**Background**
Flat-pack furniture plants pack panels in wrap-round cartons that reach the end of the line with front, rear and side flaps still open along the top edges. Closing them by hand takes two people a shift. We sell packing equipment to these plants and want an automated cell that closes the cartons as they pass through, squares them to one side and labels them. We expect to sell 20 a year.

**Goals**
- Cartons 450 to 2,200 mm long, 250 to 1,050 wide, 30 to 250 high, up to 50 kg. Flaps up to 50 mm deep, never deeper than the carton is high.
- Cartons arrive up to 50 mm off centre.
- Three cartons a minute at the greatest length.
- The closure recycles with the board; nothing has to be removed.
- A label on top, at a fixed distance from one long edge.
- Size change within two minutes, without tools.
- Factory cost below 160,000 euro.

**Constraints**
- Neighbouring conveyors run at 840 mm.
- Floor space 14.5 by 4.4 m with doors shut; ducts hang at 2.3 m.
- Delivered in modules up to 5.5 m long and 2 t, for the plants' fork trucks.
- Supply: 400 V three-phase, up to 13 kW, and air at 6 bar.
- Dry halls with board dust, two shifts.
- Nobody may reach the closing tools or other moving parts of the closing area while it runs, yet cartons must pass freely. Staff need access from both sides to clear jams.
- Our trade is welded frames and sheet metal. The lathe takes 1 m between centres; sheet work is limited to 3 m.

The designer's answer:

**Four flaps, one direction of travel**

Tape would have to be removed before recycling, so the flaps are closed with hot-melt glue. The side flaps are easy: the carton runs past a glue gun on each side. The end flaps lie across the flow. Closers that travel to suit the carton's length would need 2,200 − 450 = 1,750 mm of travel for a whole glue and press unit. Turning the carton needs a second station.

I let the carton come to the tools instead. It stops twice at one gap, first for its front flap, then for its rear. The price is time. At the wide belts' 440 mm/s it runs 2,750 mm from the end of the feed belt to the front stop (6.3 s) and 2,500 mm on to the rear stop (5.7 s). Two glue strokes of 1,260 mm at 1,200 mm/s take 2.1 s, and table and paddle moves about 4 s. That makes 18 s of the 20 s allowed.

The line is therefore a feed belt, a fenced station, an outfeed belt and a roller aligner with the labeller.

**Centred cartons and two moving beams**

With one fixed side, a 250 mm carton would lie 400 mm off the middle, and load the table and the head on one side. Both side beams move instead. Two right-and-left-hand ball screws, joined by one shaft, need one servo where separate beams would need two; this serves the cost aim.

Three side presses of 480 N push each beam outward with 1,440 N. The servo gives 2.4 N m × 3 × 2π / 0.01 m × 0.85 = 3,800 N, or 1,900 N a beam, and has a brake.

With the paddle fully raised, the presses act 0.84 m above the beam's rails. That is 1,210 N m on two rails. With carriages 88 mm apart, each takes about 6.9 kN, which suits a size 25 profile rail, whose carriages are rated above 20 kN.

Ramps of 12 degrees lead the carton in, and the guides leave 3 mm of play a side.

**Side paddles that must not twist**

A paddle has to stop at any carton height, which a plain air cylinder can't do. One central lift fails too: a short carton loads only the downstream end, and 480 N × 1.06 m = 509 N m exceeds the 380 N m that the rack guide can take. So three racks on one keyed shaft lift each paddle, with a press on each. At full lift a press acts 443 mm above the pinion: 213 N m.

The lifted parts weigh under 40 kg. The servo gives 2.4 × 12 / 0.02 × 0.9 = 1,300 N.

**The gap: stops, rollers and guns on one table**

The side belts end 435 mm before the exit belts begin, measured between pulley axes. A 450 mm carton has only 15 mm left to share between them, so two driven rollers of 30 mm carry it across. They sit on a lifting table with both stops and both glue traverses. The stops lean 8 degrees, so the blade draws 7 mm back from the carton as it sinks.

The table weighs about 75 kg, or 740 N. With a 50 kg carton on its rollers it holds about 1,230 N, against 1,350 N from its electric cylinder. The 120 N left must carry its share of the hoses and chains, still to be weighed. The table never lifts the carton.

**A head that presses without pushing the carton away**

The end paddles and three pressers hang from a cross beam. Two ball screws 1,396 mm apart lift it, clear of the widest carton. The servo gives 3,800 N for an estimated 170 kg, or 1,670 N.

If both end-paddle cylinders jam, each arm takes 750 N at 690 mm. The 50 × 100 × 6 tube has a section modulus of about 36,000 mm³, so the stress at its weld is 14 MPa.

On the narrowest carton only the middle presser bears, with 480 N. The end press is therefore regulated to 2 bar: 1,257 mm² × 0.2 = 250 N. Rubber sole and belt together hold that at a friction of 0.26 each. At the front stop no presser reaches the carton. There the side paddles must hold a short one, with at most 480 N each, so they need at least the same friction. That is to be tested; if the carton slips, the front press must be regulated lower.

**Belts and skewed rollers**

A 50 kg carton on a slider bed needs about 0.3 × 500 N × 0.047 m = 7 N m at the drum; the gearmotor gives 70 there. That is far too much, but all six belt motors are 0.75 kW, so one inverter type and one spare serve them all.

The exit belts share one 20 mm shaft. At 65 N m, counting only the 16.5 mm round left under a keyway, it sees 74 MPa of shear from torsion; belt pull adds bending and the keyways act as notches, so its fatigue strength has to be worked out before release.

In the aligner, 32 rollers at 30 degrees lead the carton against a polyethylene guide. A flat belt runs under them, square to their axes. Round belts pass the drive to the four shortest rollers at the discharge; the four shortest at the infeed run free.

**What 20 lines a year allow**

No mould or casting die pays back. Frames are sawn S235 tube and laser-cut plate, welded. The seats for rails, carriages, nuts and gears are machined after welding, so welding distortion doesn't reach the guides. Most are welded on oversize, then faced and drilled with their weldment; the head's rails lie in grooves milled into its posts.

The drums are 1,244 mm long, too long for the lathe. They stay plain tube, and a 400 mm band of crowning tape centres the belt. Long shafts are sawn from ground bar and only get keyways. The longest folded sheets are 2,640 mm.

The polyethylene strips under the side belts are 2,416 mm long. They are fixed at the middle; elsewhere their screws stand in slots in the steel bed, so that they can grow with warmth.

Linear guides, screw jacks, cylinders, glue equipment, labeller and controls are bought. The flange bearings and the aligner's roller bearings are sealed, rails have wipers and cabinets have filters, against the dust.

**Hot hoses and moving cables**

Fixed cables lie in a floor tray with branches and ducts; eight energy chains serve the beams, side guns, table, head and traverses. The heated hoses need a bend radius of 210 mm. The traverse chains therefore run in two levels, 423 mm apart with the table down, and their loops swing out towards the far fence.

**Assembly and service**

The floor trays and the base come first, then side beams, table, exit lanes and head, then the conveyors and aligner, then cabinets and fence, and last the pedestal, labeller and cables. Flat belts are spliced in place. Slots open upward in the side plates, so that the drive shafts drop in from above with their pulleys. A fence door on each side gives access to jams.

An emergency stop takes torque off the drives, lets the five servo brakes fall and vents every press. Only the end paddles' lift keeps its air, so they don't drop.

**Check against the brief**

- Carton size: met. The station takes 400 to 2,500 long, 200 to 1,200 wide and 20 to 280 high. 50 kg: to be tested, with a short carton driven over the gap rollers and with a wide one, which rests on only 27 mm of side belt at each edge.
- Flaps: to be tested. The end paddles press only the top 27 mm of a flap; the end glue line lies 8 mm below the edge, inside that band.
- Off-centre arrival: the ramps reach about 60 mm; whether they slide a 50 kg carton across the feed belt without harm is to be tested.
- Three a minute: to be tested. Some 2 s remain for glue setting, acceleration and setting the carton back.
- Recyclable closure: glue only; its bond and recycling are to be tested.
- Label position: missed with long, narrow cartons. A carton 2,200 long and 250 wide is wholly on the rollers for 556 mm, which moves it 321 mm sideways of the 480 it needs. The bed needs three more rollers, 300 mm in all: 856 mm × tan 30° = 494 mm. Round belts must drive them, as the flat belt already reaches the frame's side. The skirts grow to 2,940 mm, just within our sheet limit; whether seven round belts in a row pull a full load, and whether the carton keeps to that path, is to be tested. Where the legs, the flat belt and the labeller stand along the longer bed has still to be worked out.
- Size change: to be tested. The station sets itself in about 3 s. The label arm is set by a handwheel at 4 mm a turn, which I accepted to save an axis, and held by four clamping levers, since screws would need a key. The full 220 mm takes 55 turns, or 55 s at a turn a second. Loosening and tightening four levers at 5 s each time adds 40 s. That makes 95 s of the two minutes, to be timed.
- Conveying height: met, 840 mm.
- Space: met, 13.08 by 3.92 m and 2.04 m high, or 13.38 m long with the longer roller bed; the lintels leave 1.98 m to walk under.
- Modules: length met, 4.7 m for the station. Its mass is estimated at 1.5 t, to be weighed. The whole line is specified at 3.25 t, the sum of the module estimates.
- Supply: 400 V and 6 bar met. Rated loads come to about 12.5 kW with width and height at rest, but that counts the motors' output without their losses. A wide belt needs only 7 of its 70 N m, so the real draw has to be worked out from each motor's duty, then measured.
- Guarding: missed at the entry, under the fence and at two mesh panels; not settled at the exit. Light curtains close both carton openings, but the side guides' tips move 30 mm behind the entry curtain during a width change. That curtain must stand further upstream, with closed sides back to the fence, and the plates beside the feed belt must reach as far, since its beams are blanked at the conveyor's height; the distance has to be worked out from the measured stopping time. The exit curtain stands only 0.23 m beyond the exit belts, which a hand at 2 m/s covers in 0.12 s; unless they stop sooner, it must move downstream, also with closed sides back to the fence. The traverse hose loops come within 50 mm of the fence, those of the side guns within about 0.2 m, and the beam covers and exit belts within about half a metre, all of which an arm could reach through mesh; the seven panels there are closed with welded 1.5 mm sheet. The far door and the last panel on the far side still have mesh. Round their posts the traverse loops come within 0.78 m and 0.63 m of it, and an arm reaches 0.85 m; both need the sheet too. The 150 mm left open below all nine still lets an arm in to the hose loops; a sill has to be worked out round the leads that cross there. Stopping times are to be tested.
- Dust and two shifts: to be tested.
- Cost: not costed. Served by the shared width servo, one inverter type, sawn and laser-cut frames, and the hand-set labeller.

The model that follows doesn't yet have the entry curtain's new place and closed sides, the sheets in the far door and the last far panel, the sill under the fence or the longer roller bed. It can't be released until it has all four, the exit curtain's distance is settled and the exit shaft's fatigue strength is proved.

design.py (build123d, millimetres) builds the pieces and their assembly, and ends with product, the parts list, where each made piece names the folder of its shop programs. Its other words: bodies: what moves as one, the first standing still; joins: how the copies of a body hold; joints: a tree, each at 0 in the pose drawn; stops: copies that meet at the end of a range; couples: gears, screws, belts and cables; cables: drawn only; order: each copy with the way it comes from, and how far; show: about six seconds of the product at work; stands: false if it is held, hung or bolted down; mounted: what a wall, door or bench holds; carries: the load of its use; yearly: how many are made in a year; spec: the ratings, loads, sizes and flows of such a product; drives: what moves each axis; tools: tool points with their payload. Part 1 of 7:

FILE: design.py
"""Through-feed carton closing cell. Cartons run toward +x: feed belt, fenced closing station, outfeed belt, aligner with labeller."""
import math
from collections import defaultdict
from contextlib import contextmanager
from functools import cache

from build123d import *


# ---------------------------------------------------------------- sizes: whole line
PASS_LINE = 840  # top of every belt and roller
BELT_T = 3
PLATE_T = 8
SHAFT_D = 20
CLEAR = {4: 4.5, 5: 5.5, 6: 6.6, 8: 9, 10: 11}  # clearance holes; a hole at a screw's own diameter is tapped
PITCH = {4: 0.7, 5: 0.8, 6: 1, 8: 1.25, 10: 1.5, 16: 2}
PULLEY_KEY = (6, 25, 3.5, 2.8)  # DIN 6885 A: width, length, depth in the shaft, depth in the hub
UNIT_BOLTS, UNIT_H, UNIT_SET = 45, 33, 28.5  # 204 flange bearing: half its bolt spacing, height over the collar, height of its set screw
TIMING_D, TIMING_W, TIMING_BELT_W = 80, 28, 20  # 8M pulleys of 32 teeth
FOOT_TOP, FOOT_PLATE_T = 100, 12
EYE_BOLTS, EYE_UP = 12, 47  #: half the screw spacing, and the eye above the screws
SPACER_L = 55
PLUGS = ("60x60x2", "60x60x3", "80x80x6", "80x80x8", "30x100x4", "80x120x6", "140x80x6", "150x200x4", "50x40x3", "50x100x6", "60x40x4", "70x16x2", "120x120x8")  # tube and wall
SCREW_CENTRES = 1396  # of each pair of ball screws
SEAT_T, SEAT_STOCK = 12, 15  # a seat for a guide, nut or gear is welded on oversize, then milled and drilled with its weldment
RIVET_NUT = (11, 18)  # M8: diameter and length
SOCKET_WAY = {4: 8.5, 6: 11, 8: 14}  # holes in a tube's other wall, so that a screw clamps one wall only
# Set screws, and all screws on what turns or slides, go in with medium thread-locker.

# ---------------------------------------------------------------- sizes: wide belt conveyors
CONVEYORS = {"Feed": (-1470, 3080, 842), "Outfeed": (5920, 2440, 660)}  # middle, drum centres with the belt slack, half the leg spacing
WIDE_BELT_W = 1240
DRUM_D, DRUM_WALL, DRUM_HALF = 90, 4, 622
DRUM_Z = PASS_LINE - BELT_T - DRUM_D / 2
DRUM_END_T, DRUM_END_IN, STUB_D = 25, 5, 25
CROWN, CROWN_W = 0.5, 400  # keeps a flat belt in the middle of its wheel
RAIL_OUT, RAIL_W, RAIL_H, RAIL_WALL, RAIL_TOP, RAIL_SHORT = 660, 30, 100, 4, 834, 62
RAIL_Y, RAIL_IN, RAIL_Z = RAIL_OUT - RAIL_W / 2, RAIL_OUT - RAIL_W, RAIL_TOP - RAIL_H / 2
BED_T, BED_SHORT = 2.5, 55
END_BOLTS, END_PLATE_L = (110, 190), 220  # from the drum's axis
JACK_GAP, JACK_OUT, JACK_BOLT = 30, 16, 60  # the bolt gives 20 of take-up; 1 kN in each strand is enough
LEG_W, LEG_D, LEG_BOLTS = 140, 80, 45
LEG_Y = RAIL_OUT - LEG_D / 2
TIE_Z, STRETCHER_Z = (175, 385), (290, 555)
STRETCHER_H, STRETCHER_T, STRETCHER_ROWS = 160, 3, 40
STRETCHER_HOLES = {"Feed": (110, 530, 710), "Outfeed": (300,)}
DRIVE_AT, DRIVE_BOLTS, DRIVE_TAKE_UP = (44, -179), 40, 8  # gearmotor's axis from the drum's, half its bolt square, its slots
DRIVE_Y = RAIL_OUT + PLATE_T + 26  # plane of the drive belt
DRIVE_GUARD = [(-62, 47), (-62, -130), (0, -255), (150, -255), (150, 47)]
GUARD_SPACERS, GUARD_T, DRIVE_TAB = [(-40, -105), (125, -50), (125, -225)], 1.5, (25, -345)
DRIVE_BELT_L = 624
RETURN_X, RETURN_D, RETURN_BOLTS = {"Feed": (325, 700), "Outfeed": (450,)}, 50, 18  # rollers under the return strand, each way from the middle
RETURN_Z = DRUM_Z - DRUM_D / 2 - BELT_T - RETURN_D / 2
SPARE_POINTS = {"Feed": (-1060, 0, 1060), "Outfeed": ()}  # fixing points for side guides, closed by their screws
NIP_BAR, NIP_SCREWS = ((47, 62), (-45, -20)), (-26, -39)  # from the tail drum's axis; it moves with the take-up, 3 from the belt
SWITCH_X, SWITCH_Y, SWITCH_BOLTS = 620, 40, 30  # the main switch, on the feed conveyor's upper stretcher
GAP_ARMS, GAP_ARM_L, GAP_ARM_TOP, GAP_SCREWS = (-155, 0), 500, 828, (65, 465)  # plates that close the fence's opening
GAP_PLATE = ((-300, 30), 530)
EYE_Z, ENTRY_EYE_X = PASS_LINE + 10 - EYE_UP, 78  # their screws; the beam meets the middle of the lowest carton

# ---------------------------------------------------------------- sizes: narrow belts (lanes), about the belt's middle and its pulleys' axes
LANE_PULLEY_D, LANE_PULLEY_W, LANE_BELT_W, CROWN_TAPER = 100, 86, 80, 28
LANE_Y, LANE_Z = 393, PASS_LINE - BELT_T - LANE_PULLEY_D / 2
LANE_IN, LANE_OUT = -92, 45  # facing sides of the inner and outer plate
LANE_TOP, LANE_END, LANE_TAIL = 40, 64, 45
LANE_CENTRES = {"Side": 2540, "Exit": 1380, "Aligner": 2000}
STRIP_T, STRIP_SCREW_Y, STRIP_SHORT, STRIP_SCREWS = 10, -68, 62, {"Side": 5, "Exit": 3}
GEARBOX_HOLES, GEARBOX_KEY, GEARBOX_SET, GEARBOX_SHAFT = (52, 20), 80, 140, 148
BALL_BEARING = (20, 47, 14)  # 6204
IDLER_SEAT, IDLER_JOURNAL, IDLER_FLOAT = 46.98, 19.99, 0.2  # the turning outer rings are tight (N7), the standing inner rings slide (g6)

# ---------------------------------------------------------------- sizes: station base
BASE_X, BASE_Y, BASE_W, BASE_H, BASE_TOP = (330, 4310), 820, 80, 120, 300
BASE_Z, BASE_OUT = BASE_TOP - BASE_H / 2, BASE_Y + BASE_W / 2
BASE_FEET = (450, 1750, 3200, 4200)
POST_Y = 400
GAP_X = 2970  # middle between the two end paddles
EXIT_X, EXIT_PORTALS, EXIT_PORTAL_HALF, EXIT_PORTAL_TOP, EXIT_FOOT_T, EXIT_FOOT_BOLTS = 3885, (3400, 4250), 490, 690, 10, 92
EXIT_LANES = ((-LANE_Y, -1), (0, 1), (LANE_Y, 1))  # belt's middle, side of the outer plate
EXIT_STRIPS = {"Exit": -156, "Middle": -100}  # inner edge of each 200 wide strip: under the outer pressers, and under the whole of the narrowest carton
MELTER_X, MELTER_Z, MELTER_Y, MELTER_BOLTS = 2100, 110, (100, 410), [(x, y) for x in (-220, 220) for y in (150, 370)]
MELTER_OUTLETS, MANIFOLD_Y = (-135, -45, 45, 135), 60
STALK_X, STALK_Z, STALK_SCREWS, STALK_SOCKET = 2735, (BASE_Z, PASS_LINE - 50), 22, 15  # its eye slows the belts ahead of the front stop

# ---------------------------------------------------------------- sizes: width axis
WIDTH_RANGE, CARTON_WALL = (-280, 220), 380  # each beam; cartons 200 to 1200 wide, 760 as drawn
BEAM_X, BEAM_L, BEAM_W, BEAM_H = 1590, 2440, 150, 200
SIDE_LANE_X = 1490
GUIDE_X = (BEAM_X - 890, BEAM_X + 890)
GUIDE_H, GUIDE_PITCH, CARRIAGE_H, CARRIAGE_L, CARRIAGE_HOLES, GUIDE_STOP_L = 22, 60, 40, 84, 17.5, 20  # size 25 profile rail
GUIDE_LENGTHS, WIDTH_GUIDE_Y, GUIDE_HALF, GUIDE_ROOM, SHOULDER_H = (720, 480), 500, 11.5, 3, 3
CARRIAGE_Y = (482, 570)
BEAM_BOTTOM = BASE_TOP + SEAT_T + CARRIAGE_H + SEAT_T
BEAM_OUT = LANE_Y + LANE_OUT
SCREW_X, SCREW_Z, SCREW_D, SCREW_LEAD = (932, 932 + SCREW_CENTRES), 345, 25, 10
SCREW_PLATE_Y, JACK_FACE_Y, NUT_HOLES = 838, 848, [(x, y) for x in (-23.5, 23.5) for y in (-10, 10)]
JACK, JACK_AXIS, JACK_FLANGE, JACK_BOLTS = 86, 58, (146, 10), [(x, y) for x in (-62, 62) for y in (-30, 30)]  # cube, its input over the flange's face
SLEEVE_D, SERVO_HOLES, SERVO_KEY, SERVO_SET, SERVO_SOCKET = 35, 34, 53, 104, 160  # hollow shafts; the servo gearmotors, from their flange
COVER_L, COVER_Y, COVER_TOP, COVER_T, COVER_BRACKETS, COVER_SCREWS = 2600, (515, 780), 826, 2, (-850, -300, 300, 850), (545, 740)
HATCH_X, HATCH_Z, HATCH = 1600, 635, (250, 115)
INNER_FACE = LANE_Y + LANE_IN - PLATE_T
HUB_AT, HUB, TYPE_PLATE_AT, TYPE_PLATE, FITTING_SCREWS = (575, 600), (200, 70, 12), (555, 762), (165, 56, 1.5), 72
HUB_SOCKETS = (116, 46, 18)  # they face into the beam, so that no plug stands between the beams

# ---------------------------------------------------------------- sizes: paddles, stops and glue guns
CYLINDERS = {"40x50": (40, 50), "40x25": (40, 25), "32x75": (32, 75), "32x50": (32, 50)}  # bore, stroke
CYLINDER_KINDS = {"40x50": "two position switches, and a pilot check valve with hand bleed that keeps it raised", "32x75": "three positions 0, 65 and 75, and their switches"}
CYLINDER_BODY = {40: (120, 54, 44, 26.5), 32: (112, 48, 38, 23)}  # width, thickness, length less the stroke, half the hole spacing
CYLINDER_NOSE, TOOL_BOLTS = 22, 22  # front of the tool plate when in; half its hole spacing
PADDLE_W, PADDLE_H, PADDLE_WALL, PADDLE_RISE = 40, 50, 3, 2  # a side paddle sits so much above its cylinders, to clear saddle and guide
SIDE_LIFTS, SIDE_STROKE, SIDE_PADDLE_Y, SIDE_PADDLE_L, SADDLE_T = (-1060, 0, 1060), 300, 457, 2380, 10
RACK, PINION_D, RACK_CASE, RACK_BOLTS = (30, 40), 40, (100, (-100, 80)), [(x, z) for x in (-62, 62) for z in (-80, 60)]  # about the pinion's axis
RACK_PAD, RACK_BACK, RACK_Z, SADDLE_Z = 150, 72, 730, PASS_LINE - 1
BEAM_RIBS = (-1105, 0, 1105)  # behind the rack pads, clear of the hub
RACK_Y = BEAM_OUT + PLATE_T + SEAT_T + RACK_BACK
SADDLE_BOLT_Y = RACK_Y - (PINION_D + RACK[1]) / 2
# A side paddle rises past a flap of up to 60, comes down 12 from the carton's wall, and ends its stroke 2 into the closed flap.
SIDE_PRESS_Y = SIDE_PADDLE_Y + PADDLE_W + CYLINDER_NOSE
GUN_X, GUN_Y, GUN_BOLTS, GUN_UNION, INSULATOR_T, NOZZLE_GAP = 260, 515, 20, 54, 6, 15  # the nozzle stands 62 behind the longest carton at the stop
SIDE_NOZZLE_Z = PASS_LINE + 13
SIDE_GUIDE_X, SIDE_GUIDE_Y, SIDE_GUIDE_Z, SIDE_GUIDE_T = (-40, 2800), (CARTON_WALL + 3, 463), PASS_LINE + 2, 6  # it lies under paddle and nozzle
GUIDE_PADS, GUIDE_PAD_Y = range(310, 2741, 405), 451
ENTRY_END, ENTRY_RAMP, ENTRY_GUIDE, ENTRY_SCREWS = 240, 12, (285, 30, 6), (-115, 0, 115)  # leads in a carton that lies up to 60 aside

# ---------------------------------------------------------------- sizes: gap table, drawn at rest
TABLE_W, TABLE_H, TABLE_WALL, TABLE_TOP, TABLE_STROKE = 140, 80, 6, 625, 300  # at rest the end paddles clear it, and the parked nozzles clear the beam covers
TABLE_PASS = 20  # so far up, its rollers carry the carton over the gap; from there it rises with the head, to glue under the flap
TABLE_LIFT, TABLE_NOSE, TABLE_PLATE_T = (220, 80, 380), 25, 12  # width, thickness and length of the electric cylinder
TABLE_LIFT_Z = TABLE_TOP - TABLE_H - TABLE_NOSE
TABLE_LIFT_HOLES, TABLE_BOLTS = [(x, z) for x in (-45, 45) for z in (-25, -175)], [(x, y) for x in (-20, 20) for y in (-45, 45)]
TABLE_BEAM_X = GAP_X + TABLE_LIFT[1] / 2 + TABLE_PLATE_T + BASE_H / 2
GAP_ROLLER_D, GAP_ROLLER_HALF, GAP_ROLLER_X = 30, 125, 84  # driven, since the shortest carton leaves the side belts before it meets the exit belts
GAP_ROLLER_Z, NOZZLE_Z = PASS_LINE - TABLE_PASS - GAP_ROLLER_D / 2, PASS_LINE - TABLE_PASS + 12
STOP_FACE, STOP_LEAN, STOP_KNEE, STOP_CYLINDER, STOP_EYE = 148, 8, TABLE_TOP - 13, 100, (85, 98)  # leaning, the blade draws 7 back from the carton as it sinks
STOP_TOP = PASS_LINE + 15 - TABLE_PASS - CYLINDERS["32x50"][1]  # raised, it stays under the lowest carton's flap
TRAVERSE_X, TRAVERSE_W, TRAVERSE_HALF, TRAVERSE_TRAVEL, TRAVERSE_BOLTS = 35, 60, 780, 630, (18, 755)  # the guns park beside the widest carton
TRAVERSE_DECK = TRAVERSE_W + 40  # at rest, the chain's two runs lie two bend radii of the hose apart
TRAVERSE_SLOT = 4  # the far screws stand in slots, which take up the scatter of their long spacing

# ---------------------------------------------------------------- sizes: head
HEIGHT_RANGE = (0, 260)  # cartons 20 to 280
HEAD_X, HEAD_Z, HEAD_W, HEAD_WALL, HEAD_HALF = 3720, 1010, 120, 8, 775
HEAD_BACK, HEAD_TOP = HEAD_X - HEAD_W / 2, HEAD_Z + HEAD_W / 2
COLUMN_Y, COLUMN_TOP, COLUMN_T, COLUMN_BASE_T = SCREW_CENTRES // 2, 905, 5, 12
SLIDE_POST, SLIDE_POST_BOTTOM, SLIDE_GROOVE, LIFT_GUIDE_Z, LIFT_CARRIAGE_Z = 80, 430, 2, 685, (770, 860)
LIFT_RAIL_X = HEAD_BACK - SLIDE_POST + SLIDE_GROOVE
COLUMN_X = LIFT_RAIL_X - CARRIAGE_H - SEAT_T
NUT_POST_TOP, NUT_WAY, LIFT_SCREW_END = 790, 66, 500
ARM_Y, ARM_START, ARM_Z, ARM_W, ARM_H = 400, 2890, 1020, 50, 100
END_LIFT_Z, END_FRAME_T, END_PRESS_X, END_PADDLE_L = 967, 10, 70, 1220
PRESSER_Y, PRESSER_X, PRESSER_Z = (-270, 0, 270), (3220, 3560), 947
HORN_T, HORN_BOLTS, HORN_FOOT, HORN_ARM_HOLES = 30, (55, 82), 30, [(-170, -16), (-110, -16), (-50, -16)]
PRESSER_ARM_T, SHOE_END, SHOE_W, SHOE_T, SOLE_T = 10, 90, 50, 20, 3
HORN_Y = CYLINDER_BODY[32][1] / 2 + PRESSER_ARM_T + HORN_T / 2
HEAD_BOX_X, HEAD_BOX_BOLTS, LAMP_X = (3455, 3650), [(3490, -40), (3490, 40), (3555, -40), (3555, 40)], 3485
HEAD_BOX_H = 130

# ---------------------------------------------------------------- sizes: aligner, about its middle
ALIGNER_X, ALIGNER_HALF = 8610, 1378
SKEW, ROLLER_PITCH, FULL_ROLLERS = 30, 100, 20
ROLLER_D, ROLLER_WALL, AXLE_FLATS, AXLE_SCREW, AXLE_PAST = 76, 2, 14, 55, 67
ROLLER_LENGTHS = (1380, 1180, 980, 780, 580, 380, 180)  # shorter ones fill the corners
SLAVED, SLAVE_PLANES, GROOVE_D, ROUND_BELT = ROLLER_LENGTHS[2:], (135, 185), 64, 5  # round belts carry the drive on into the discharge corner
ROLLER_Z = PASS_LINE - ROLLER_D / 2
BEARER_IN, BEARER_W, BEARER_H, BEARER_TOP, CORNER_T = 628, 40, 60, ROLLER_Z - AXLE_FLATS / 2, 12
ALIGNER_LEGS, ALIGNER_LEG_D, ALIGNER_TIE_Z, SADDLE_X = (-1112, 118, 1348), 100, (160, 550), (-600, 118, 600)
LEG_CAP_T = 4
LEG_TOP = BEARER_TOP - BEARER_H - LEG_CAP_T
SKIRTS = {"Near": (-1, 377, 820), "Lower": (-1, 60, 373), "Far": (1, 60, 740)}  # side, lower and upper edge
SKIRT_X, SKIRT_NOTCH, SKIRT_SCREW_Z, END_PANEL_Z = (-1250, 1390), (670, 110), (150, 300, 460, 650), (330, 690)
END_PANELS = {"Aligner end": 300, "Discharge": 60}  # lower edge
BELT_NIP, PRESSURE_D, PRESSURE_WHEELS, DRIVE_PLATE_LOW = 0.3, 50, 11, -70  # the drive belt runs under the rollers, square to them
PRESSURE_SET = 4  # in use the wheels stand so much higher in their slots, and the belt, drawn straight, presses each roller with 35 N
GUIDE_POSTS, DATUM_X, DATUM_Y, DATUM_Z, DATUM_SCREWS = (-1200, -400, 400, 1200), (-1440, 1350), (-655, -605), (842, 872), range(-1300, 1301, 520)
NIP_COVER_X, NIP_COVER_SCREWS, NIP_COVER_EDGE, NIP_COVER_TOP = (-1370, -80), (-1300, -725, -150), 620, PASS_LINE - 18  # beside the rollers, under the carton
END_EYE_AT = (1285, 778)

# ---------------------------------------------------------------- sizes: cabinets, about the middle of their lower back edge
CABINETS = {"Cabinet": (900, 240, 430), "Valve box": (360, 125, 230)}  # width, depth behind the doors, height
CABINET_BOLTS = {"Cabinet": (300, (155, 340)), "Valve box": (100, (45, 185))}
CABINET_Z, VALVE_BOX_AT = 175, (2320, 370)
CABINET_X = {"feed": -1880, "power": 1100, "servo": 3650, "outfeed": CONVEYORS["Outfeed"][0]}
HANGER_X = [x + s * CABINET_BOLTS[kind][0] for x, kind in ((CABINET_X["power"], "Cabinet"), (CABINET_X["servo"], "Cabinet"), (VALVE_BOX_AT[0], "Valve box")) for s in (-1, 1)]
CASE_T, CASE_LIP, DOOR_D, DOOR_GAP, MOUNT_T = 1.5, 20, 20, 2, 2
HINGE_IN, LOCK_AT, DOOR_SWING = {"Cabinet": 92, "Valve box": 45}, (60, 42), 120
GLANDS, VENT = {"Cabinet": [(-150, 55), (-150, 120)], "Valve box": [(-32, 88), (-32, 142)]}, (-125, 300, 125)
ENTRY_PLATE, ENTRY_PLATE_Y, CABLE_WAY, WAY_PITCH = (232, 44), -45, 17, 19  # cut-out in each case's floor
CABLE_WAYS = [((k - 5.5) * WAY_PITCH, y) for k in range(12) for y in (10, -10)]
DIN_Z, DIN_L = {"Cabinet": 248, "Valve box": 115}, {"Cabinet": 800, "Valve box": 250}
DIN_SCREWS = {"Cabinet": range(-390, 391, 195), "Valve box": (-115, 115)}  # close enough that the drives' weight can't twist the rail
DEVICES = {  # what it is; width, height, depth; grams
    "Main breaker": ("circuit breaker 3-pole 25 A", 54, 85, 70, 350),
    "Breaker": ("circuit breaker 3-pole 16 A", 54, 85, 70, 350),
    "Contactor": ("safety contactor 3-pole 25 A, coil 24 V", 45, 85, 100, 540),
    "Safety relay": ("configurable safety relay 24 V, twelve two-channel inputs, four safe outputs", 45, 100, 115, 280),
    "Power supply": ("power supply 400 V to 24 V 20 A, four fused outputs of 6 A", 65, 125, 120, 900),
    "Inverter": ("inverter 0.75 kW 400 V 2.3 A, 3.5 A peak, safe torque off", 70, 150, 140, 1200),
    "Servo drive": ("servo drive 0.75 kW 4.8 A, 14 A peak, safe torque off and brake output", 55, 165, 170, 1300),
    "Controller": ("programmable controller 24 V with fieldbus master", 130, 100, 75, 520),
    "Remote io": ("fieldbus module 24 V, 16 inputs and 16 outputs", 70, 100, 75, 220),
    "Terminals": ("terminal strip, 20 ways of 6 mm2 with earth terminals", 125, 60, 48, 300),
    "Valve terminal": ("valve terminal, eight valves on a separate 24 V supply, with fieldbus node, 16 inputs and four outputs", 200, 100, 70, 1400),
}
FITTED = {
    "feed": ("Terminals", "Breaker", "Inverter", "Servo drive", "Servo drive", "Remote io"),
    "power": ("Terminals", "Main breaker", "Breaker", "Power supply", "Breaker", "Contactor", "Contactor", "Inverter", "Inverter", "Safety relay"),
    "servo": ("Terminals", "Controller", *["Servo drive"] * 5, "Inverter", "Remote io"),
    "outfeed": ("Terminals", "Breaker", "Inverter", "Inverter", "Remote io"),
    "valve": ("Valve terminal",),
}
PLUG_R, COUPLING_R = 36, 9  # they lie under the feed belt
EARTH_AT, FRAME_EARTH_AT = (-330, -120), (-180, 40)  # studs on a cabinet's floor, and under the frame behind it
AIR_UNIT_X = 620  # on the feed conveyor's upper stretcher

# ---------------------------------------------------------------- sizes: fence
FENCE_X, FENCE_Y, FENCE_H = (0, 1170, 2170, 3620, 4790), 1870, 2000
FENCE_RETURNS = (550, 1000)  # at the entry and at the exit
POST, POST_WALL, POST_FOOT, ANCHORS = 60, 2, 130, 48
LINTEL_TOP = 2040
PANEL_Z, PANEL_TUBE, PANEL_WALL, PANEL_GAP = (150, 1960), 20, 1.5, 40  # the gap: from a post's middle
PANEL_WIDTHS = (470, 920, 1090, 1370)
PANEL_MIDDLE, DOOR_W = sum(PANEL_Z) / 2, PANEL_WIDTHS[1]
MESH_WIRE, MESH_PITCH = 4, (50, 94)
COLLAR_T, COLLAR_SCREW, COLLAR_SET = 12, 72, 20
FENCE_HINGE_Z, HANDLE_SCREWS, SWITCH_SCREWS, ESCAPE_Z = (260, 1850), (45, 115), (-190, -70), -20
CURTAIN_L, CURTAIN_OUT, CURTAIN_SCREWS = 1720, 40, 878
STOP_BOX, STOP_BOX_SCREWS, STOP_BOX_Z = 68, 44, 1300
POST_HOLES = {"Fence": (), "Curtain": (PANEL_MIDDLE - CURTAIN_SCREWS, PANEL_MIDDLE + CURTAIN_SCREWS), "Stop": (STOP_BOX_Z - STOP_BOX_SCREWS, STOP_BOX_Z + STOP_BOX_SCREWS)}

# ---------------------------------------------------------------- sizes: pedestal and labeller stand
SMALL_FOOT_H = 32
PEDESTAL_AT, PEDESTAL_BASE, PEDESTAL_BASE_T, PEDESTAL_FEET = (-410, -1680), 570, 12, 255
PEDESTAL_COLUMN, PEDESTAL_COLUMN_X, DUCT_Z = (140, 200), 60, (50, 930)
CONSOLE_AT, CONSOLE, CONSOLE_T, CONSOLE_BACK_T = (-190, 880), (580, 440, 72), 2, 6  # lower edge; sloped at 45 degrees
CONSOLE_SCREWS = [(x, y) for x in (-262, 262) for y in (28, 412)]
SCREEN_Y, SCREEN, SCREEN_SCREWS = 236, (290, 190), [(x, y) for x in (-137, 137) for y in (-70, 70)]
BUTTON_Y, BUTTON_X, BUTTON_STRIP = 88, (-110, 0, 110), (285, 58, 1.5)
STAND_AT, STAND_RUNNER, STAND_GAUGE, STAND_H, STAND_COLUMN = (9650, -1080), 700, 280, 1865, 80
STAND_DECK, BRACE, FOOT_PAD_T = SMALL_FOOT_H + 40, 40, 10
LABEL_ARM_Z, LABEL_ARM_Y, LABEL_CLAMP_Z, LABEL_CLAMP_Y, LABELLER_BOLTS = 910, (-60, 690), (520, 860), STAND_COLUMN / 2 + 6.5, (530, 650)
CLAMP_TOP, STRAP_H, STRAP_T, CLAMP_STUD = 995, 40, 12, 100
LABEL_STOP_Z = (LABEL_CLAMP_Z[1] - STRAP_H / 2 - 5, LABEL_CLAMP_Z[1] + STRAP_H / 2 + HEIGHT_RANGE[1] + 5)  # screw heads that end the arm's setting
TAMP_AT, TAMP_STROKE = (170, 600), 60
LABEL_BOX_Z, LABEL_STOP_BOX_Z = (1230, 1570), 1650
LABEL_SCREW_Y, LABEL_SCREW_Z, LABEL_LEAD, LABEL_SCREW_BOLTS, LUG_T = 125, 1260, 4, 22, 10
LUG_Z = LABEL_ARM_Z - LUG_T / 2

# ---------------------------------------------------------------- sizes: cables and hoses
LEAD, EARTH_LEAD, AIR_HOSE, GLUE_HOSE, CHAIN = "#9a9ea2 plastic", "#7fa83c plastic", "#dfe6ec plastic", "#d9dad8 plastic", "#b4b7ba plastic"
GLUE_HOSE_D, GLUE_HOSE_BEND, HYBRID_D, MAINS_D, GLAND_OUT = 40, 210, 13, 16, 37
HOSE_Z, HOSE_Y, CLAMP_H = BASE_TOP - BASE_H - 30, {"far": 320, "near": -320, "rear": 450, "front": 520}, 56  # the heated hoses hang under the base
HOSE_RISE_X = GUIDE_X[1] + BASE_H  # past their clamps, the traverses' hoses climb to the top of the far runner
TRAY_X, TRAY_Y, TRAY_W, TRAY_H, TRAY_T, TRAY_LAYERS, LANE_PITCH = (-2060, 9860), 330, 260, 50, 1, (9, 24), 16  # one tray under the whole line
TRAY_NEAR, TRAY_FAR = TRAY_Y - TRAY_W / 2, TRAY_Y + TRAY_W / 2
ENTRY_TRAY_X, EXIT_TRAY_X = 190, 4690
BRANCHES = {940: (CABINET_X["feed"], ENTRY_TRAY_X, EXIT_TRAY_X, CABINET_X["outfeed"]), 1150: (CABINET_X["power"], VALVE_BOX_AT[0], CABINET_X["servo"])}  # length: places
DUCT, DUCT_X = (80, 30), {"entry": 130, "exit": 4690, "labeller": 9760}  # closed, where one walks
DUCTS = {500: (DUCT_X["entry"], -1240), 780: (DUCT_X["entry"], TRAY_FAR), 320: (DUCT_X["exit"], TRAY_FAR), 1200: (DUCT_X["labeller"], TRAY_NEAR - 1200)}  # length: its near end
CHAINS, CHAIN_CHEEK, CHAIN_END_L = {"Gun": (58, 52), "Traverse": (42, 52), "Lead": (90, 28)}, 10, 40  # inner width and height
GUN_CHAIN_Y, TRAVERSE_CHAIN_Y, BEAM_CHAIN_X, HANGING_CHAIN_Y, HANGING_R = 660, 90, 1900, 715, 90
HOSE_TROUGH_W, HOSE_TROUGH_L, TROUGH_T, TROUGH_IN = 170, {"Gun": 720, "Traverse": 850}, 2, 30  # a chain's fixed end stands so far inside
ENTRY_TROUGH = (BASE_FEET[0] - (LEG_W + HOSE_TROUGH_W) / 2, HOSE_Y["far"] + GLUE_HOSE_BEND)  # middle, and inner end
TRAVERSE_TROUGH_Y = HOSE_Y["front"] + GLUE_HOSE_BEND  # its chains leave their fixed ends under the ends of the traverses
BEAM_CHAIN_Y, BEAM_CHAIN_OUT, CHAIN_POST_Z = 420, 49, 610  # the moving end stands so far out from the beam's middle
CHAIN_REACH = {"Gun": 360, "Traverse": 180, "beam": 160, "hanging": 170}  # from the fixed end to the centre of the bend, as drawn
HOP_Z, TRAY_RAMP, FENCE_LEAD_Z, FENCE_LEAD_OUT = 90, 80, 128, 52  # leads climb out of the tray to this height; they are tied under the fence's bottom rails

# ---------------------------------------------------------------- modelling features
EX, EY, EZ = Vector(1, 0, 0), Vector(0, 1, 0), Vector(0, 0, 1)
CUT = Mode.SUBTRACT
SIDES = (-1, 1)


def both(half):
    return -half, half


def seat(origin, z=EZ, x=None):
    """The place whose Z (and X) point that way."""
    return Location(Plane(origin, x_dir=x, z_dir=z))


def facing(origin, z, y):
    """The place whose Z and Y point that way."""
    return seat(origin, z, y.cross(z))


def half_turn(origin, side):
    """A place as drawn for the far side (1), turned about Z for the near side (-1)."""
    return Pos(origin) * Rot(0, 0, 0 if side > 0 else 180)


def block(x, y, z, mode=Mode.ADD):
    """A box between two values on each axis."""
    with Locations(tuple(sum(span) / 2 for span in (x, y, z))):
        Box(*(abs(b - a) for a, b in (x, y, z)), mode=mode)


def rounds(d, starts, way, length, mode=Mode.ADD):
    with Locations(*[Plane(p, z_dir=way) for p in starts]):
        Cylinder(d / 2, length, align=(Align.CENTER, Align.CENTER, Align.MIN), mode=mode)


def holes(d, mouths, way, depth):
    rounds(d, mouths, way, depth, CUT)


def countersinks(d, mouths, way):
    """Seats for ISO 10642 heads."""
    with Locations(*[Plane(p, z_dir=way) for p in mouths]):
        Cone(1.12 * d, d / 2, 0.62 * d, align=(Align.CENTER, Align.CENTER, Align.MIN), mode=CUT)


def slots(length, width, mouths, way, depth, along=EX):
    with BuildSketch() as slot:
        SlotOverall(length, width)
    for p in mouths:
        extrude(Plane(p, x_dir=along, z_dir=way) * slot.sketch, depth, dir=way, mode=CUT)


def outline(points, corner=0):
    with BuildSketch() as face:
        with BuildLine():
            Polyline(*points, close=True)
        make_face()
        if corner:
            fillet(face.vertices(), corner)
    return face.sketch


def rectangle(u, v, corner=0):
    return outline([(u[0], v[0]), (u[1], v[0]), (u[1], v[1]), (u[0], v[1])], corner)


def hexagon(flats):
    with BuildSketch() as face:
        RegularPolygon(flats / 2, 6, major_radius=False)
    return face.sketch


def prism(sketch, axis, span, mode=Mode.ADD):
    """Extrudes a sketch along an axis. Its coordinates are (y, z) for X, (x, z) for Y and (x, y) for Z."""
    plane = {"X": Plane.YZ.offset(span[0]), "Y": Plane.XZ.offset(-span[1]), "Z": Plane.XY.offset(span[0])}[axis]
    extrude(plane * sketch, span[1] - span[0], dir=plane.z_dir, mode=mode)


def tube(axis, span, w, h, wall):
    """Cold-formed rectangular tube; w and h as the sketch coordinates of prism()."""
    with BuildSketch() as section:
        RectangleRounded(w, h, 2 * wall)
        RectangleRounded(w - 2 * wall, h - 2 * wall, wall, mode=CUT)
    prism(section.sketch, axis, span)


def turned(profile, mode=Mode.ADD):
    """Revolves (radius, z) points about Z."""
    revolve(Plane.XZ * outline(profile), Axis.Z, mode=mode)


def folded(points, t):
    """Section of a folded sheet that lies to the left of these points; the inside radius is one thickness."""
    points = [Vector(p) for p in points]
    sides = [(b - a).normalized().rotate(Axis.Z, 90) for a, b in zip(points, points[1:])]
    pairs = list(zip(sides[:1] + sides, sides + sides[-1:]))
    inner = [p + (m + n) * (t / (1 + m.dot(n))) for p, (m, n) in zip(points, pairs)]
    with BuildSketch() as section:
        add(outline(points + inner[::-1]))
        for p, q, (m, n) in list(zip(points, inner, pairs))[1:-1]:
            for corner, radius in zip((p, q), (2 * t, t) if m.cross(n).Z > 0 else (t, 2 * t)):
                fillet(section.vertices().sort_by_distance(corner)[0], radius)
    return section.sketch


def tray(plane, corners, t, rims):
    """A sheet on that plane whose edges (counter-clockwise, outside sizes) are folded up by these heights; 0 leaves one flat."""
    corners = [Vector(p) for p in corners]
    inward = [(b - a).normalized().rotate(Axis.Z, 90) for a, b in zip(corners, corners[1:] + corners[:1])]
    base = []
    for k, p in enumerate(corners):
        m, n, a, b = inward[k - 1], inward[k], 2 * t * bool(rims[k - 1]), 2 * t * bool(rims[k])
        base.append(p + Vector(a * n.Y - b * m.Y, b * m.X - a * n.X) / m.cross(n).Z)
    extrude(plane * outline(base), t, dir=plane.z_dir)
    for k, (a, b, n, rim) in enumerate(zip(base, base[1:] + base[:1], inward, rims)):
        if rim:
            relief = (b - a).normalized() * t / 2  # where two rims meet
            a, b = a + relief * bool(rims[k - 1]), b - relief * bool(rims[(k + 1) % len(rims)])
            run = plane.from_local_coords(b) - plane.from_local_coords(a)
            end = Plane(plane.from_local_coords(b), x_dir=plane.origin - plane.from_local_coords(n), z_dir=-run)
            with BuildSketch() as bend:
                add(folded([(-t, 0), (2 * t, 0), (2 * t, rim)], t))
                split(bisect_by=Plane.YZ)
            extrude(end * bend.sketch, run.length, dir=end.z_dir)


def wrap(r1, r2, span):
    """The outline round two wheels, one at the origin and one at x = span."""
    lean = math.asin((r1 - r2) / span)
    a, b = Vector(math.sin(lean), math.cos(lean)), Vector(math.sin(lean), -math.cos(lean))
    far = Vector(span, 0)
    with BuildSketch() as face:
        with BuildLine():
            ThreePointArc(a * r1, (-r1, 0), b * r1)
            Line(b * r1, far + b * r2)
            ThreePointArc(far + b * r2, (span + r2, 0), far + a * r2)
            Line(far + a * r2, a * r1)
        make_face()
    return face.sketch


def belt(d1, d2, span, width):
    """An endless belt on two wheels whose axes run along Z."""
    with BuildPart() as part:
        prism(wrap(d1 / 2 + BELT_T, d2 / 2 + BELT_T, span), "Z", both(width / 2))
        prism(wrap(d1 / 2, d2 / 2, span), "Z", both(width / 2), CUT)
    return part.part


def shaft_keyway(z):
    """Keyway on the +x side of a shaft along Z."""
    slots(PULLEY_KEY[1], PULLEY_KEY[0], [(SHAFT_D / 2, 0, z)], -EX, PULLEY_KEY[2], along=EZ)


def keyed_bore(span):
    holes(SHAFT_D, [(0, 0, span[0])], EZ, span[1] - span[0])
    block((0, SHAFT_D / 2 + PULLEY_KEY[3]), both(PULLEY_KEY[0] / 2), span, CUT)


def chain_screws(kind):
    """Across an energy chain's end bracket."""
    return both(CHAINS[kind][0] / 2 - 8)


# ---------------------------------------------------------------- parts list
S235, S355, DC01, GALVANISED, STAINLESS = "mild steel S235", "structural steel S355", "steel DC01", "galvanised steel DX51D", "stainless steel 304"
C45, ALUMINIUM, POLYETHYLENE = "steel C45", "aluminium 6061-T6", "HDPE"
GREY, WHITE, DARK, BLACK, YELLOW = "#c4c3bf paint", "#f2f2f0 paint", "#3f4040 paint", "#101010 paint", "#f4ee18 paint"
ZINC, STEEL, SILVER = "zinc steel", "steel", "aluminium"
PIECES = {}


def listed(name, sizes, entry):
    def note(make):
        for size in sizes or [None]:
            PIECES[name.format(size)] = entry(size)
        return cache(make)

    return note


def made(name, material, finish, sizes=None, **more):
    """Lists the piece that the function below builds; with sizes, one piece for each."""
    return listed(name, sizes, lambda size: {"folder": name.format(size).lower().replace(" ", "_"), "material": material, "finish": finish(size) if callable(finish) else finish, **more})


def bought(name, what, finish, grams, sizes=None, **more):
    """Lists a bought piece. With sizes, any entry may be a function of the size."""
    entry = {"bought": what, "finish": finish, "grams": grams, **more}
    return listed(name, sizes, lambda size: {key: value(size) if callable(value) else value for key, value in entry.items() if value is not None})


def tapped(d, mouths, way, depth, male=False, pitch=None):
    return [{"male": male, "d": d, "pitch": pitch or PITCH[d], "from": list(p), "to": list(Vector(p) + way * depth)} for p in mouths]


# ---------------------------------------------------------------- standard parts
HEADS = {"Cap screw": "ISO4762", "Button screw": "ISO7380", "Countersunk screw": "ISO10642", "Set screw": "ISO4026", "Hex bolt": "ISO4017"}
HEX_KEY = {4: 3, 5: 4, 6: 5, 8: 6, 10: 8}
NUTS = {6: (10, 5.2), 8: (13, 6.8), 10: (16, 8.4), 16: (24, 14.8)}  # across flats, height


@cache
def make_cap_screw(d, length):
    with BuildPart() as part:
        rounds({4: 7, 5: 8.5, 6: 10, 8: 13, 10: 16}[d], [(0, 0, 0)], EZ, d)
        rounds(d, [(0, 0, 0)], -EZ, length)
        prism(hexagon(HEX_KEY[d]), "Z", (0.45 * d, d), CUT)
    return part.part


@cache
def make_button_screw(d, length):
    across, high, key = {4: (7.6, 2.2, 2.5), 5: (9.5, 2.75, 3), 6: (10.5, 3.3, 4), 8: (14, 4.4, 5), 10: (17.5, 5.5, 6)}[d]
    with BuildPart() as part:
        turned([(0, -length), (d / 2, -length), (d / 2, 0), (across / 2, 0), (across / 2, 0.3 * high), (0.42 * d, high), (0, high)])
        prism(hexagon(key), "Z", (0.4 * high, high), CUT)
    return part.part


@cache
def make_countersunk_screw(d, length):
    with BuildPart() as part:
        turned([(0, -length), (d / 2, -length), (d / 2, -0.62 * d), (1.12 * d, 0), (0, 0)])
        prism(hexagon(HEX_KEY[d] - 1), "Z", (-0.4 * d, 0), CUT)
    return part.part


@cache
def make_set_screw(d, length):
    with BuildPart() as part:
        turned([(0, -length), (d / 2 - 0.6, -length), (d / 2, 0.6 - length), (d / 2, 0), (0, 0)])
        prism(hexagon(d / 2), "Z", (-3.9, 0), CUT)
    return part.part


@cache
def make_hex_bolt(d, length):
    with BuildPart() as part:
        prism(hexagon(NUTS[d][0]), "Z", (0, {8: 5.3, 10: 6.4}[d]))
        rounds(d, [(0, 0, 0)], -EZ, length)
    return part.part


TAPPING, TAPPING_PILOT = {"Short": 9.5, "Long": 16}, 3.8


@bought("{} tapping screw", lambda which: f"TAPPING 4.8x{TAPPING[which]}", None, None, sizes=TAPPING)
def make_tapping_screw(which):
    tip = -TAPPING[which]
    with BuildPart() as part:
        turned([(0, tip), (0.5, tip), (2.4, tip + 3.8), (2.4, 0), (4.55, 0), (4.55, 2.3), (3, 4), (0, 4)])
    return part.part


@bought("Lock nut", "ISO7040 M6", None, None)
def make_lock_nut():
    with BuildPart() as part:
        prism(hexagon(NUTS[6][0]), "Z", (0, NUTS[6][1]))
        rounds(9.4, [(0, 0, 0)], EZ, 7)
        holes(6, [(0, 0, 0)], EZ, 7)
    return part.part


EARTH_LUG = (22, 0, 5)


@bought("Earth stud", "weld-on earth stud M6 with ring lug, lock washer and nut", ZINC, 18, material=S235)
def make_earth_stud():
    with BuildPart() as part:
        turned([(0, 0), (10, 0), (10, 4), (3, 4), (3, 14), (0, 14)])
        prism(hexagon(NUTS[6][0]), "Z", (4, 9))
        rounds(6, [EARTH_LUG], -EX, 19)
    return part.part


@bought("Nut M{}", lambda d: f"ISO4032 M{d}", None, None, sizes=(8, 16))
def make_nut(d):
    with BuildPart() as part:
        prism(hexagon(NUTS[d][0]), "Z", (0, NUTS[d][1]))
        holes(d, [(0, 0, 0)], EZ, NUTS[d][1])
    return part.part


@bought("Rivet nut", "knurled steel rivet nut M8 with flush head, for a hole of 11", ZINC, 6, threads=tapped(8, [(0, 0, 0)], -EZ, RIVET_NUT[1]))
def make_rivet_nut():  # without the bulge that setting raises behind the wall
    with BuildPart() as part:
        rounds(RIVET_NUT[0], [(0, 0, 0)], -EZ, RIVET_NUT[1])
        holes(8, [(0, 0, 0)], -EZ, RIVET_NUT[1])
    return part.part


WAVE_T = 0.5


@bought("Wave washer", "DIN137 M5", None, None)
def make_wave_washer():
    with BuildPart() as part:
        rounds(10, [(0, 0, 0)], EZ, WAVE_T)
        holes(5.3, [(0, 0, 0)], EZ, WAVE_T)
    return part.part


@bought("Key", "parallel key DIN 6885 A 6x6x25", STEEL, 7)
def make_key():
    """Lies as in shaft_keyway(0), its underside on x = 0."""
    with BuildPart() as part:
        with BuildSketch(Plane.YZ):
            SlotOverall(PULLEY_KEY[1], PULLEY_KEY[0], rotation=90)
        extrude(amount=PULLEY_KEY[0])
    return part.part


@bought("Levelling foot", "levelling foot 100 with M16 x 130 spindle", "#3a3a3a plastic", 520, threads=tapped(16, [(0, 0, 40)], EZ, 130, True))
def make_levelling_foot():
    with BuildPart() as part:
        turned([(0, 0), (50, 0), (50, 10), (18, 26), (0, 26)])
        prism(hexagon(19), "Z", (26, 40))
        rounds(16, [(0, 0, 40)], EZ, 130)
    return part.part


UNIT = "two-bolt flange bearing unit 204, bore 20, sealed, tapped M10"
UNIT_HOLES = [(s * UNIT_BOLTS, 0, 0) for s in SIDES]


@bought("Bearing housing", UNIT, "#2c4a3a paint", 330, threads=tapped(10, UNIT_HOLES, EZ, 12))
def make_bearing_housing():
    with BuildPart() as part:
        prism(wrap(30, 11.5, UNIT_BOLTS), "Z", (0, 12))
        mirror(about=Plane.YZ)
        rounds(56, [(0, 0, 12)], EZ, 12)
        turned([(0, 0), (15.05, 0), (15.05, 7.95), (19.05, 7.95), (19.05, 22.05), (15.05, 22.05), (15.05, 24), (0, 24)], CUT)
        holes(10, UNIT_HOLES, EZ, 12)
    return part.part


@bought("Bearing insert", UNIT, STEEL, 120, threads=tapped(6, [(0, 15, UNIT_SET)], -EY, 5))
def make_bearing_insert():
    with BuildPart() as part:
        turned([(SHAFT_D / 2, 2), (15, 2), (15, 8), (19, 8), (19, 22), (15, 22), (15, UNIT_H), (SHAFT_D / 2 + 0.6, UNIT_H), (SHAFT_D / 2, UNIT_H - 0.6)])
        holes(6, [(0, 0, UNIT_SET)], EY, 15)
    return part.part


EYE_BODY = (EYE_UP - 20, EYE_UP + 15)


def photocell_bracket(top=EYE_BODY[1]):
    """Its face is z = 0."""
    prism(rectangle(both(22), (-10, top), 4), "Z", (0, 3))
    holes(CLEAR[5], [(x, 0, 0) for x in both(EYE_BOLTS)], EZ, 3)


@bought("Photocell", "diffuse photocell 24 V PNP with bracket", "#d9d2bd plastic", 110)
def make_photocell():
    """Looks along -z."""
    with BuildPart() as part:
        photocell_bracket()
        block(both(25), EYE_BODY, (3, 24))
        holes(14, [(0, EYE_UP, 0)], EZ, 4)
    return part.part


@bought("Slanted photocell", "photocell 24 V PNP with background suppression, on a 45 degree bracket", "#d9d2bd plastic", 110)
def make_slanted_photocell():
    """Looks between +y and +z."""
    low, high = EYE_BODY
    with BuildPart() as part:
        photocell_bracket()
        prism(outline([(low, 3), (high, 3), (high, 8), (high - 16, 24), (low, 24)]), "X", both(25))
        holes(14, [(0, high - 8, 16)], -EY - EZ, 2)
    return part.part


END_EYE_BODY = (PASS_LINE - END_EYE_AT[1], PASS_LINE - END_EYE_AT[1] + 40)


@bought("End photocell", "long-range diffuse photocell 24 V PNP with bracket", "#4a4c4e plastic", 120)
def make_end_photocell():
    """Looks along -z; it stops the rollers while a carton waits at their end."""
    with BuildPart() as part:
        photocell_bracket(END_EYE_BODY[1])
        prism(rectangle(both(18), END_EYE_BODY, 6), "Z", (3, 28))
        holes(14, [(0, END_EYE_BODY[0] + 12, 0)], EZ, 4)
    return part.part


def plug_sizes(size):
    return [int(v) for v in size.split("x")]


@bought("Tube plug {}", lambda size: f"ribbed plug for tube {size}", lambda size: "black plastic" if size == PLUGS[0] else "#e8e8e6 plastic",
        lambda size: round(math.prod(plug_sizes(size)[:2]) / 160), sizes=PLUGS, material="LDPE")
def make_tube_plug(size):
    w, h, wall = plug_sizes(size)
    with BuildPart() as part:
        prism(rectangle(both(w / 2), both(h / 2), 2 * wall), "Z", (0, 5))
        prism(rectangle(both(w / 2 - wall), both(h / 2 - wall), wall), "Z", (-14, 0))
        block(both(w / 2 - wall - 3), both(h / 2 - wall - 3), (-14, 0), CUT)
    return part.part


@bought(f"Spacer {SPACER_L}", f"hexagon spacer M6 x {SPACER_L}, male and female", ZINC, 34, threads=tapped(6, [(0, 0, 0)], -EZ, 8, True) + tapped(6, [(0, 0, SPACER_L)], -EZ, 14))
def make_spacer():
    with BuildPart() as part:
        prism(hexagon(10), "Z", (0, SPACER_L))
        rounds(6, [(0, 0, 0)], -EZ, 8)
        holes(6, [(0, 0, SPACER_L)], -EZ, 14)
    return part.part


@bought("Timing belt drum", f"high-torque timing belt {DRIVE_BELT_L}-8M-20", "black rubber", 69, material="rubber")
def make_timing_belt():
    return belt(TIMING_D, TIMING_D, math.hypot(*DRIVE_AT), TIMING_BELT_W)


@bought("Timing pulley", "timing pulley 32-8M-20, bore 20 with keyway", SILVER, 390, threads=tapped(6, [(TIMING_D / 2, 0, 0)], -EX, 27))
def make_timing_pulley():
    r, w, gap = TIMING_D / 2, TIMING_W / 2, TIMING_BELT_W / 2 + 2
    with BuildPart() as part:
        turned([(0, -w), (r + 3, -w), (r + 3, -gap), (r, -gap), (r, gap), (r + 3, gap), (r + 3, w), (0, w)])
        keyed_bore(both(w))
        holes(6, [(0, 0, 0)], EX, r)
    return part.part


# ---------------------------------------------------------------- wide belt conveyors
def bed_screws(which):
    half = CONVEYORS[which][1] / 2 - BED_SHORT
    return [40, half / 2, half - 40]


def return_rollers(which):
    return sorted(s * x for s in SIDES for x in RETURN_X[which])


def rail_points(which):
    """(x, z) of the rivet nuts in a rail's outer wall."""
    _, centres, legs = CONVEYORS[which]
    pairs = [x + u for x in both(legs) for u in both(LEG_BOLTS)] + [x + u for x in return_rollers(which) for u in both(RETURN_BOLTS)]
    return [(s * (centres / 2 - x), DRUM_Z - RAIL_Z) for s in SIDES for x in END_BOLTS] + [(x, 0) for x in (*pairs, *SPARE_POINTS[which])]


@made("{} rail", S235, GREY, sizes=CONVEYORS)
def make_conveyor_rail(which):
    """Its outer side is +y."""
    with BuildPart() as part:
        tube("X", both(CONVEYORS[which][1] / 2 - RAIL_SHORT), RAIL_W, RAIL_H, RAIL_WALL)
        holes(RIVET_NUT[0], [(x, RAIL_W / 2, z) for x, z in rail_points(which)], -EY, RAIL_WALL + 1)
        holes(4, [(s * x, 0, RAIL_H / 2) for s in SIDES for x in bed_screws(which)], -EZ, 5)
    return part.part


@made("Bed bearer", S235, GREY)
def make_bed_bearer():
    with BuildPart() as part:
        tube("Y", both(RAIL_IN), 40, 60, 2.5)
    return part.part


@made("{} bed", GALVANISED, ZINC, sizes=CONVEYORS)
def make_conveyor_bed(which):
    with BuildPart() as part:
        prism(rectangle((0.5, CONVEYORS[which][1] / 2 - BED_SHORT), both(RAIL_OUT - 4), 3), "Z", (0, BED_T))
        holes(CLEAR[4], [(x, s * RAIL_Y, 0) for s in SIDES for x in bed_screws(which)], EZ, BED_T)
    return part.part


def bearing_plate_holes():
    holes(26, [(0, -PLATE_T / 2, 0)], EY, PLATE_T)
    holes(CLEAR[10], [(x, -PLATE_T / 2, 0) for x in both(UNIT_BOLTS)], EY, PLATE_T)


@made("Drum plate", S235, GREY)
def make_drum_plate():
    with BuildPart() as part:
        prism(rectangle((-RAIL_SHORT, END_PLATE_L), (-50, 40), 8), "Y", both(PLATE_T / 2))
        bearing_plate_holes()
        slots(39, CLEAR[8], [(x + 5, -PLATE_T / 2, 0) for x in END_BOLTS], EY, PLATE_T)  # take-up
        holes(5, [(ENTRY_EYE_X + x, -PLATE_T / 2, EYE_Z - DRUM_Z) for x in both(EYE_BOLTS)], EY, PLATE_T)
        holes(CLEAR[5], [(-sum(NIP_BAR[0]) / 2, -PLATE_T / 2, z) for z in NIP_SCREWS], EY, PLATE_T)
    return part.part


@made("Nip bar", S235, DARK)
def make_nip_bar():
    mouths = [(sum(NIP_BAR[0]) / 2, z) for z in NIP_SCREWS]
    with BuildPart() as part:
        block(NIP_BAR[0], both(RAIL_OUT), NIP_BAR[1])
        for s in SIDES:
            holes(5, [(x, s * RAIL_OUT, z) for x, z in mouths], -EY * s, 12)
            holes(4.2, [(x, s * RAIL_OUT, z) for x, z in mouths], -EY * s, 16)
    return part.part


@made("Return bracket", S235, GREY)
def make_return_bracket():
    with BuildPart() as part:
        prism(outline([(-32, RAIL_Z + 16), (-32, RAIL_Z - 20), (-16, RETURN_Z - 16), (16, RETURN_Z - 16), (32, RAIL_Z - 20), (32, RAIL_Z + 16)], 6), "Y", both(PLATE_T / 2))
        holes(CLEAR[8], [(0, -PLATE_T / 2, RETURN_Z), *((x, -PLATE_T / 2, RAIL_Z) for x in both(RETURN_BOLTS))], EY, PLATE_T)
    return part.part

RETURN_ROLLER = f"conveyor roller {RETURN_D} x {2 * DRUM_HALF} on two ball bearings, with axle tapped M8"


@bought("Return axle", RETURN_ROLLER, STEEL, 1600, threads=[thread for s in SIDES for thread in tapped(8, [(0, 0, s * RAIL_OUT)], -EZ * s, 16)])
def make_return_axle():
    half = [(0, RAIL_OUT), (7, RAIL_OUT), (7, DRUM_HALF - 20), (10, DRUM_HALF - 20)]
    with BuildPart() as part:
        turned(half + [(r, -z) for r, z in half[::-1]])
        for s in SIDES:
            holes(8, [(0, 0, s * RAIL_OUT)], -EZ * s, 16)
    return part.part


@bought("Return roller", RETURN_ROLLER, ZINC, 2400)
def make_return_roller():
    half = [(RETURN_D / 2, DRUM_HALF), (7.05, DRUM_HALF), (7.05, DRUM_HALF - 19.95), (10.05, DRUM_HALF - 19.95)]
    with BuildPart() as part:
        turned(half + [(r, -z) for r, z in half[::-1]])
    return part.part


@made("Drive plate", S235, GREY)
def make_drive_plate():
    (x, z), (right, low) = DRIVE_AT, DRIVE_GUARD[3]
    tab = [(right - DRIVE_TAB[0], low), (right - DRIVE_TAB[0], DRIVE_TAB[1]), (right, DRIVE_TAB[1])]
    with BuildPart() as part:
        prism(outline([*DRIVE_GUARD[:3], *tab, (right, -50), (END_PLATE_L, -50), (END_PLATE_L, 47)], 8), "Y", both(PLATE_T / 2))
        bearing_plate_holes()
        holes(CLEAR[8], [(u, -PLATE_T / 2, 0) for u in END_BOLTS], EY, PLATE_T)
        slots(60.5 + DRIVE_TAKE_UP, 60.5, [(x, -PLATE_T / 2, z)], EY, PLATE_T, along=EZ)  # gearmotor's spigot
        slots(CLEAR[8] + DRIVE_TAKE_UP, CLEAR[8], [(x + u, -PLATE_T / 2, z + v) for u in both(DRIVE_BOLTS) for v in both(DRIVE_BOLTS)], EY, PLATE_T, along=EZ)
        holes(6, [(u, -PLATE_T / 2, v) for u, v in GUARD_SPACERS], EY, PLATE_T)
    return part.part


@made("Jack lug", S235, GREY)
def make_jack_lug():
    with BuildPart() as part:
        prism(rectangle((0, 2 * JACK_OUT), both(15)), "X", both(6))
        holes(8, [(-6, JACK_OUT, 0)], EX, 12)
    return part.part


@made("Jack pad", S235, GREY)
def make_jack_pad():
    with BuildPart() as part:
        prism(rectangle((0, 2 * JACK_OUT - PLATE_T), both(15)), "X", both(PLATE_T / 2))
    return part.part


@made("Drum shell", S235, ZINC)
def make_drum_shell():
    with BuildPart() as part:
        rounds(DRUM_D, [(0, 0, -DRUM_HALF)], EZ, 2 * DRUM_HALF)
        holes(DRUM_D - 2 * DRUM_WALL, [(0, 0, -DRUM_HALF)], EZ, 2 * DRUM_HALF)
    return part.part


@bought("Crown tape", f"self-adhesive crowning tape {CROWN_W} x {CROWN} for conveyor drums", "black rubber", 70, material="rubber")
def make_crown_tape():  # the drum is too long to be crowned on the lathe
    with BuildPart() as part:
        rounds(DRUM_D + 2 * CROWN, [(0, 0, -CROWN_W / 2)], EZ, CROWN_W)
        holes(DRUM_D + 0.06, [(0, 0, -CROWN_W / 2)], EZ, CROWN_W)
    return part.part


@made("Drum end", S235, ZINC)
def make_drum_end():
    r, b = DRUM_D / 2 - DRUM_WALL - 0.2, STUB_D / 2
    with BuildPart() as part:
        turned([(b, 0), (r - 1, 0), (r, 1), (r, DRUM_END_T - 1), (r - 1, DRUM_END_T), (b + 0.5, DRUM_END_T), (b, DRUM_END_T - 0.5)])
    return part.part


def drum_stub(length):
    """Z = 0 is the shoulder against the bearing."""
    r, b, back = SHAFT_D / 2, STUB_D / 2 - 0.05, DRUM_HALF - DRUM_END_IN - DRUM_END_T - 8 - (RAIL_OUT - UNIT_H)
    turned([(0, back), (b, back), (b, 0), (r, 0), (r, length - 1), (r - 1, length), (0, length)])


@made("Drum stub", S355, STEEL)
def make_drum_stub():
    with BuildPart() as part:
        drum_stub(UNIT_H)
    return part.part


@made("Drive stub", S355, STEEL)
def make_drive_stub():
    z = DRIVE_Y - (RAIL_OUT - UNIT_H)
    with BuildPart() as part:
        drum_stub(z + 17)
        shaft_keyway(z)
    return part.part


@bought("{} belt", lambda which: f"PVC conveyor belt {WIDE_BELT_W} x 3, spliced in place for {CONVEYORS[which][1]} centres", "#555657 plastic", lambda which: round(CONVEYORS[which][1] * 8.6, -3), sizes=CONVEYORS, material="rubber")
def make_wide_belt(which):
    return belt(DRUM_D, DRUM_D, CONVEYORS[which][1], WIDE_BELT_W)


INLINE = "inline geared motor 0.75 kW 400 V 1.9 A, 15:1, 93 rpm, 75 Nm, shaft 20"
INLINE_HOLES = [(u, v, 0) for u in both(DRIVE_BOLTS) for v in both(DRIVE_BOLTS)]


@bought("Inline gearmotor", INLINE, "#56606a paint", 14000, threads=tapped(8, INLINE_HOLES, -EZ, 16))
def make_inline_gearmotor():
    with BuildPart() as part:
        prism(rectangle(both(55), both(55), 12), "Z", (-120, 0))
        rounds(60, [(0, 0, 0)], EZ, 4)
        turned([(0, -120), (55, -120), (66, -135), (66, -300), (70, -300), (70, -350), (58, -365), (0, -365)])
        block((55, 108), both(42), (-250, -160))  # terminal box
        turned([(0, 4), (10.05, 4), (10.05, -29.95), (16.05, -29.95), (16.05, -40.05), (0, -40.05)], CUT)
        holes(8, INLINE_HOLES, -EZ, 16)
    return part.part


@bought("Inline gearmotor shaft", INLINE, STEEL, 240)
def make_inline_gearmotor_shaft():
    z = DRIVE_Y - RAIL_OUT
    with BuildPart() as part:
        turned([(0, -40), (16, -40), (16, -30), (10, -30), (10, z + 16), (9, z + 17), (0, z + 17)])
        shaft_keyway(z)
    return part.part


@made("Drive guard", DC01, GREY)
def make_drive_guard():
    with BuildPart() as part:
        tray(Plane.XZ.reverse(), [(x, -z) for x, z in DRIVE_GUARD[::-1]], GUARD_T, [SPACER_L + 0.5] * 5)
        holes(CLEAR[6], [(x, 0, z) for x, z in GUARD_SPACERS], EY, GUARD_T)
    return part.part


@made("Gap arm", S235, GREY)
def make_gap_arm():
    with BuildPart() as part:
        block(both(10), (0, GAP_ARM_L), (-20, 0))
        holes(5, [(0, y, 0) for y in GAP_SCREWS], -EZ, 20)
    return part.part


@made("Gap plate", DC01, DARK)
def make_gap_plate():
    with BuildPart() as part:
        prism(rectangle(GAP_PLATE[0], both(GAP_PLATE[1] / 2), 5), "Z", (0, 2))
        holes(CLEAR[5], [(x, y - GAP_PLATE[1] / 2, 0) for x in GAP_ARMS for y in GAP_SCREWS], EZ, 2)
    return part.part


@made("Conveyor leg", S235, GREY)
def make_conveyor_leg():
    with BuildPart() as part:
        tube("Z", (0, RAIL_TOP - RAIL_H - FOOT_TOP - 2 * FOOT_PLATE_T), LEG_W, LEG_D, 3)
    return part.part


@made("Foot plate", S235, GREY, threads=tapped(16, [(0, 0, 0)], EZ, FOOT_PLATE_T))
def make_foot_plate():
    with BuildPart() as part:
        prism(rectangle(both(LEG_W / 2), both(LEG_D / 2), 6), "Z", (0, FOOT_PLATE_T))
        holes(16, [(0, 0, 0)], EZ, FOOT_PLATE_T)
    return part.part
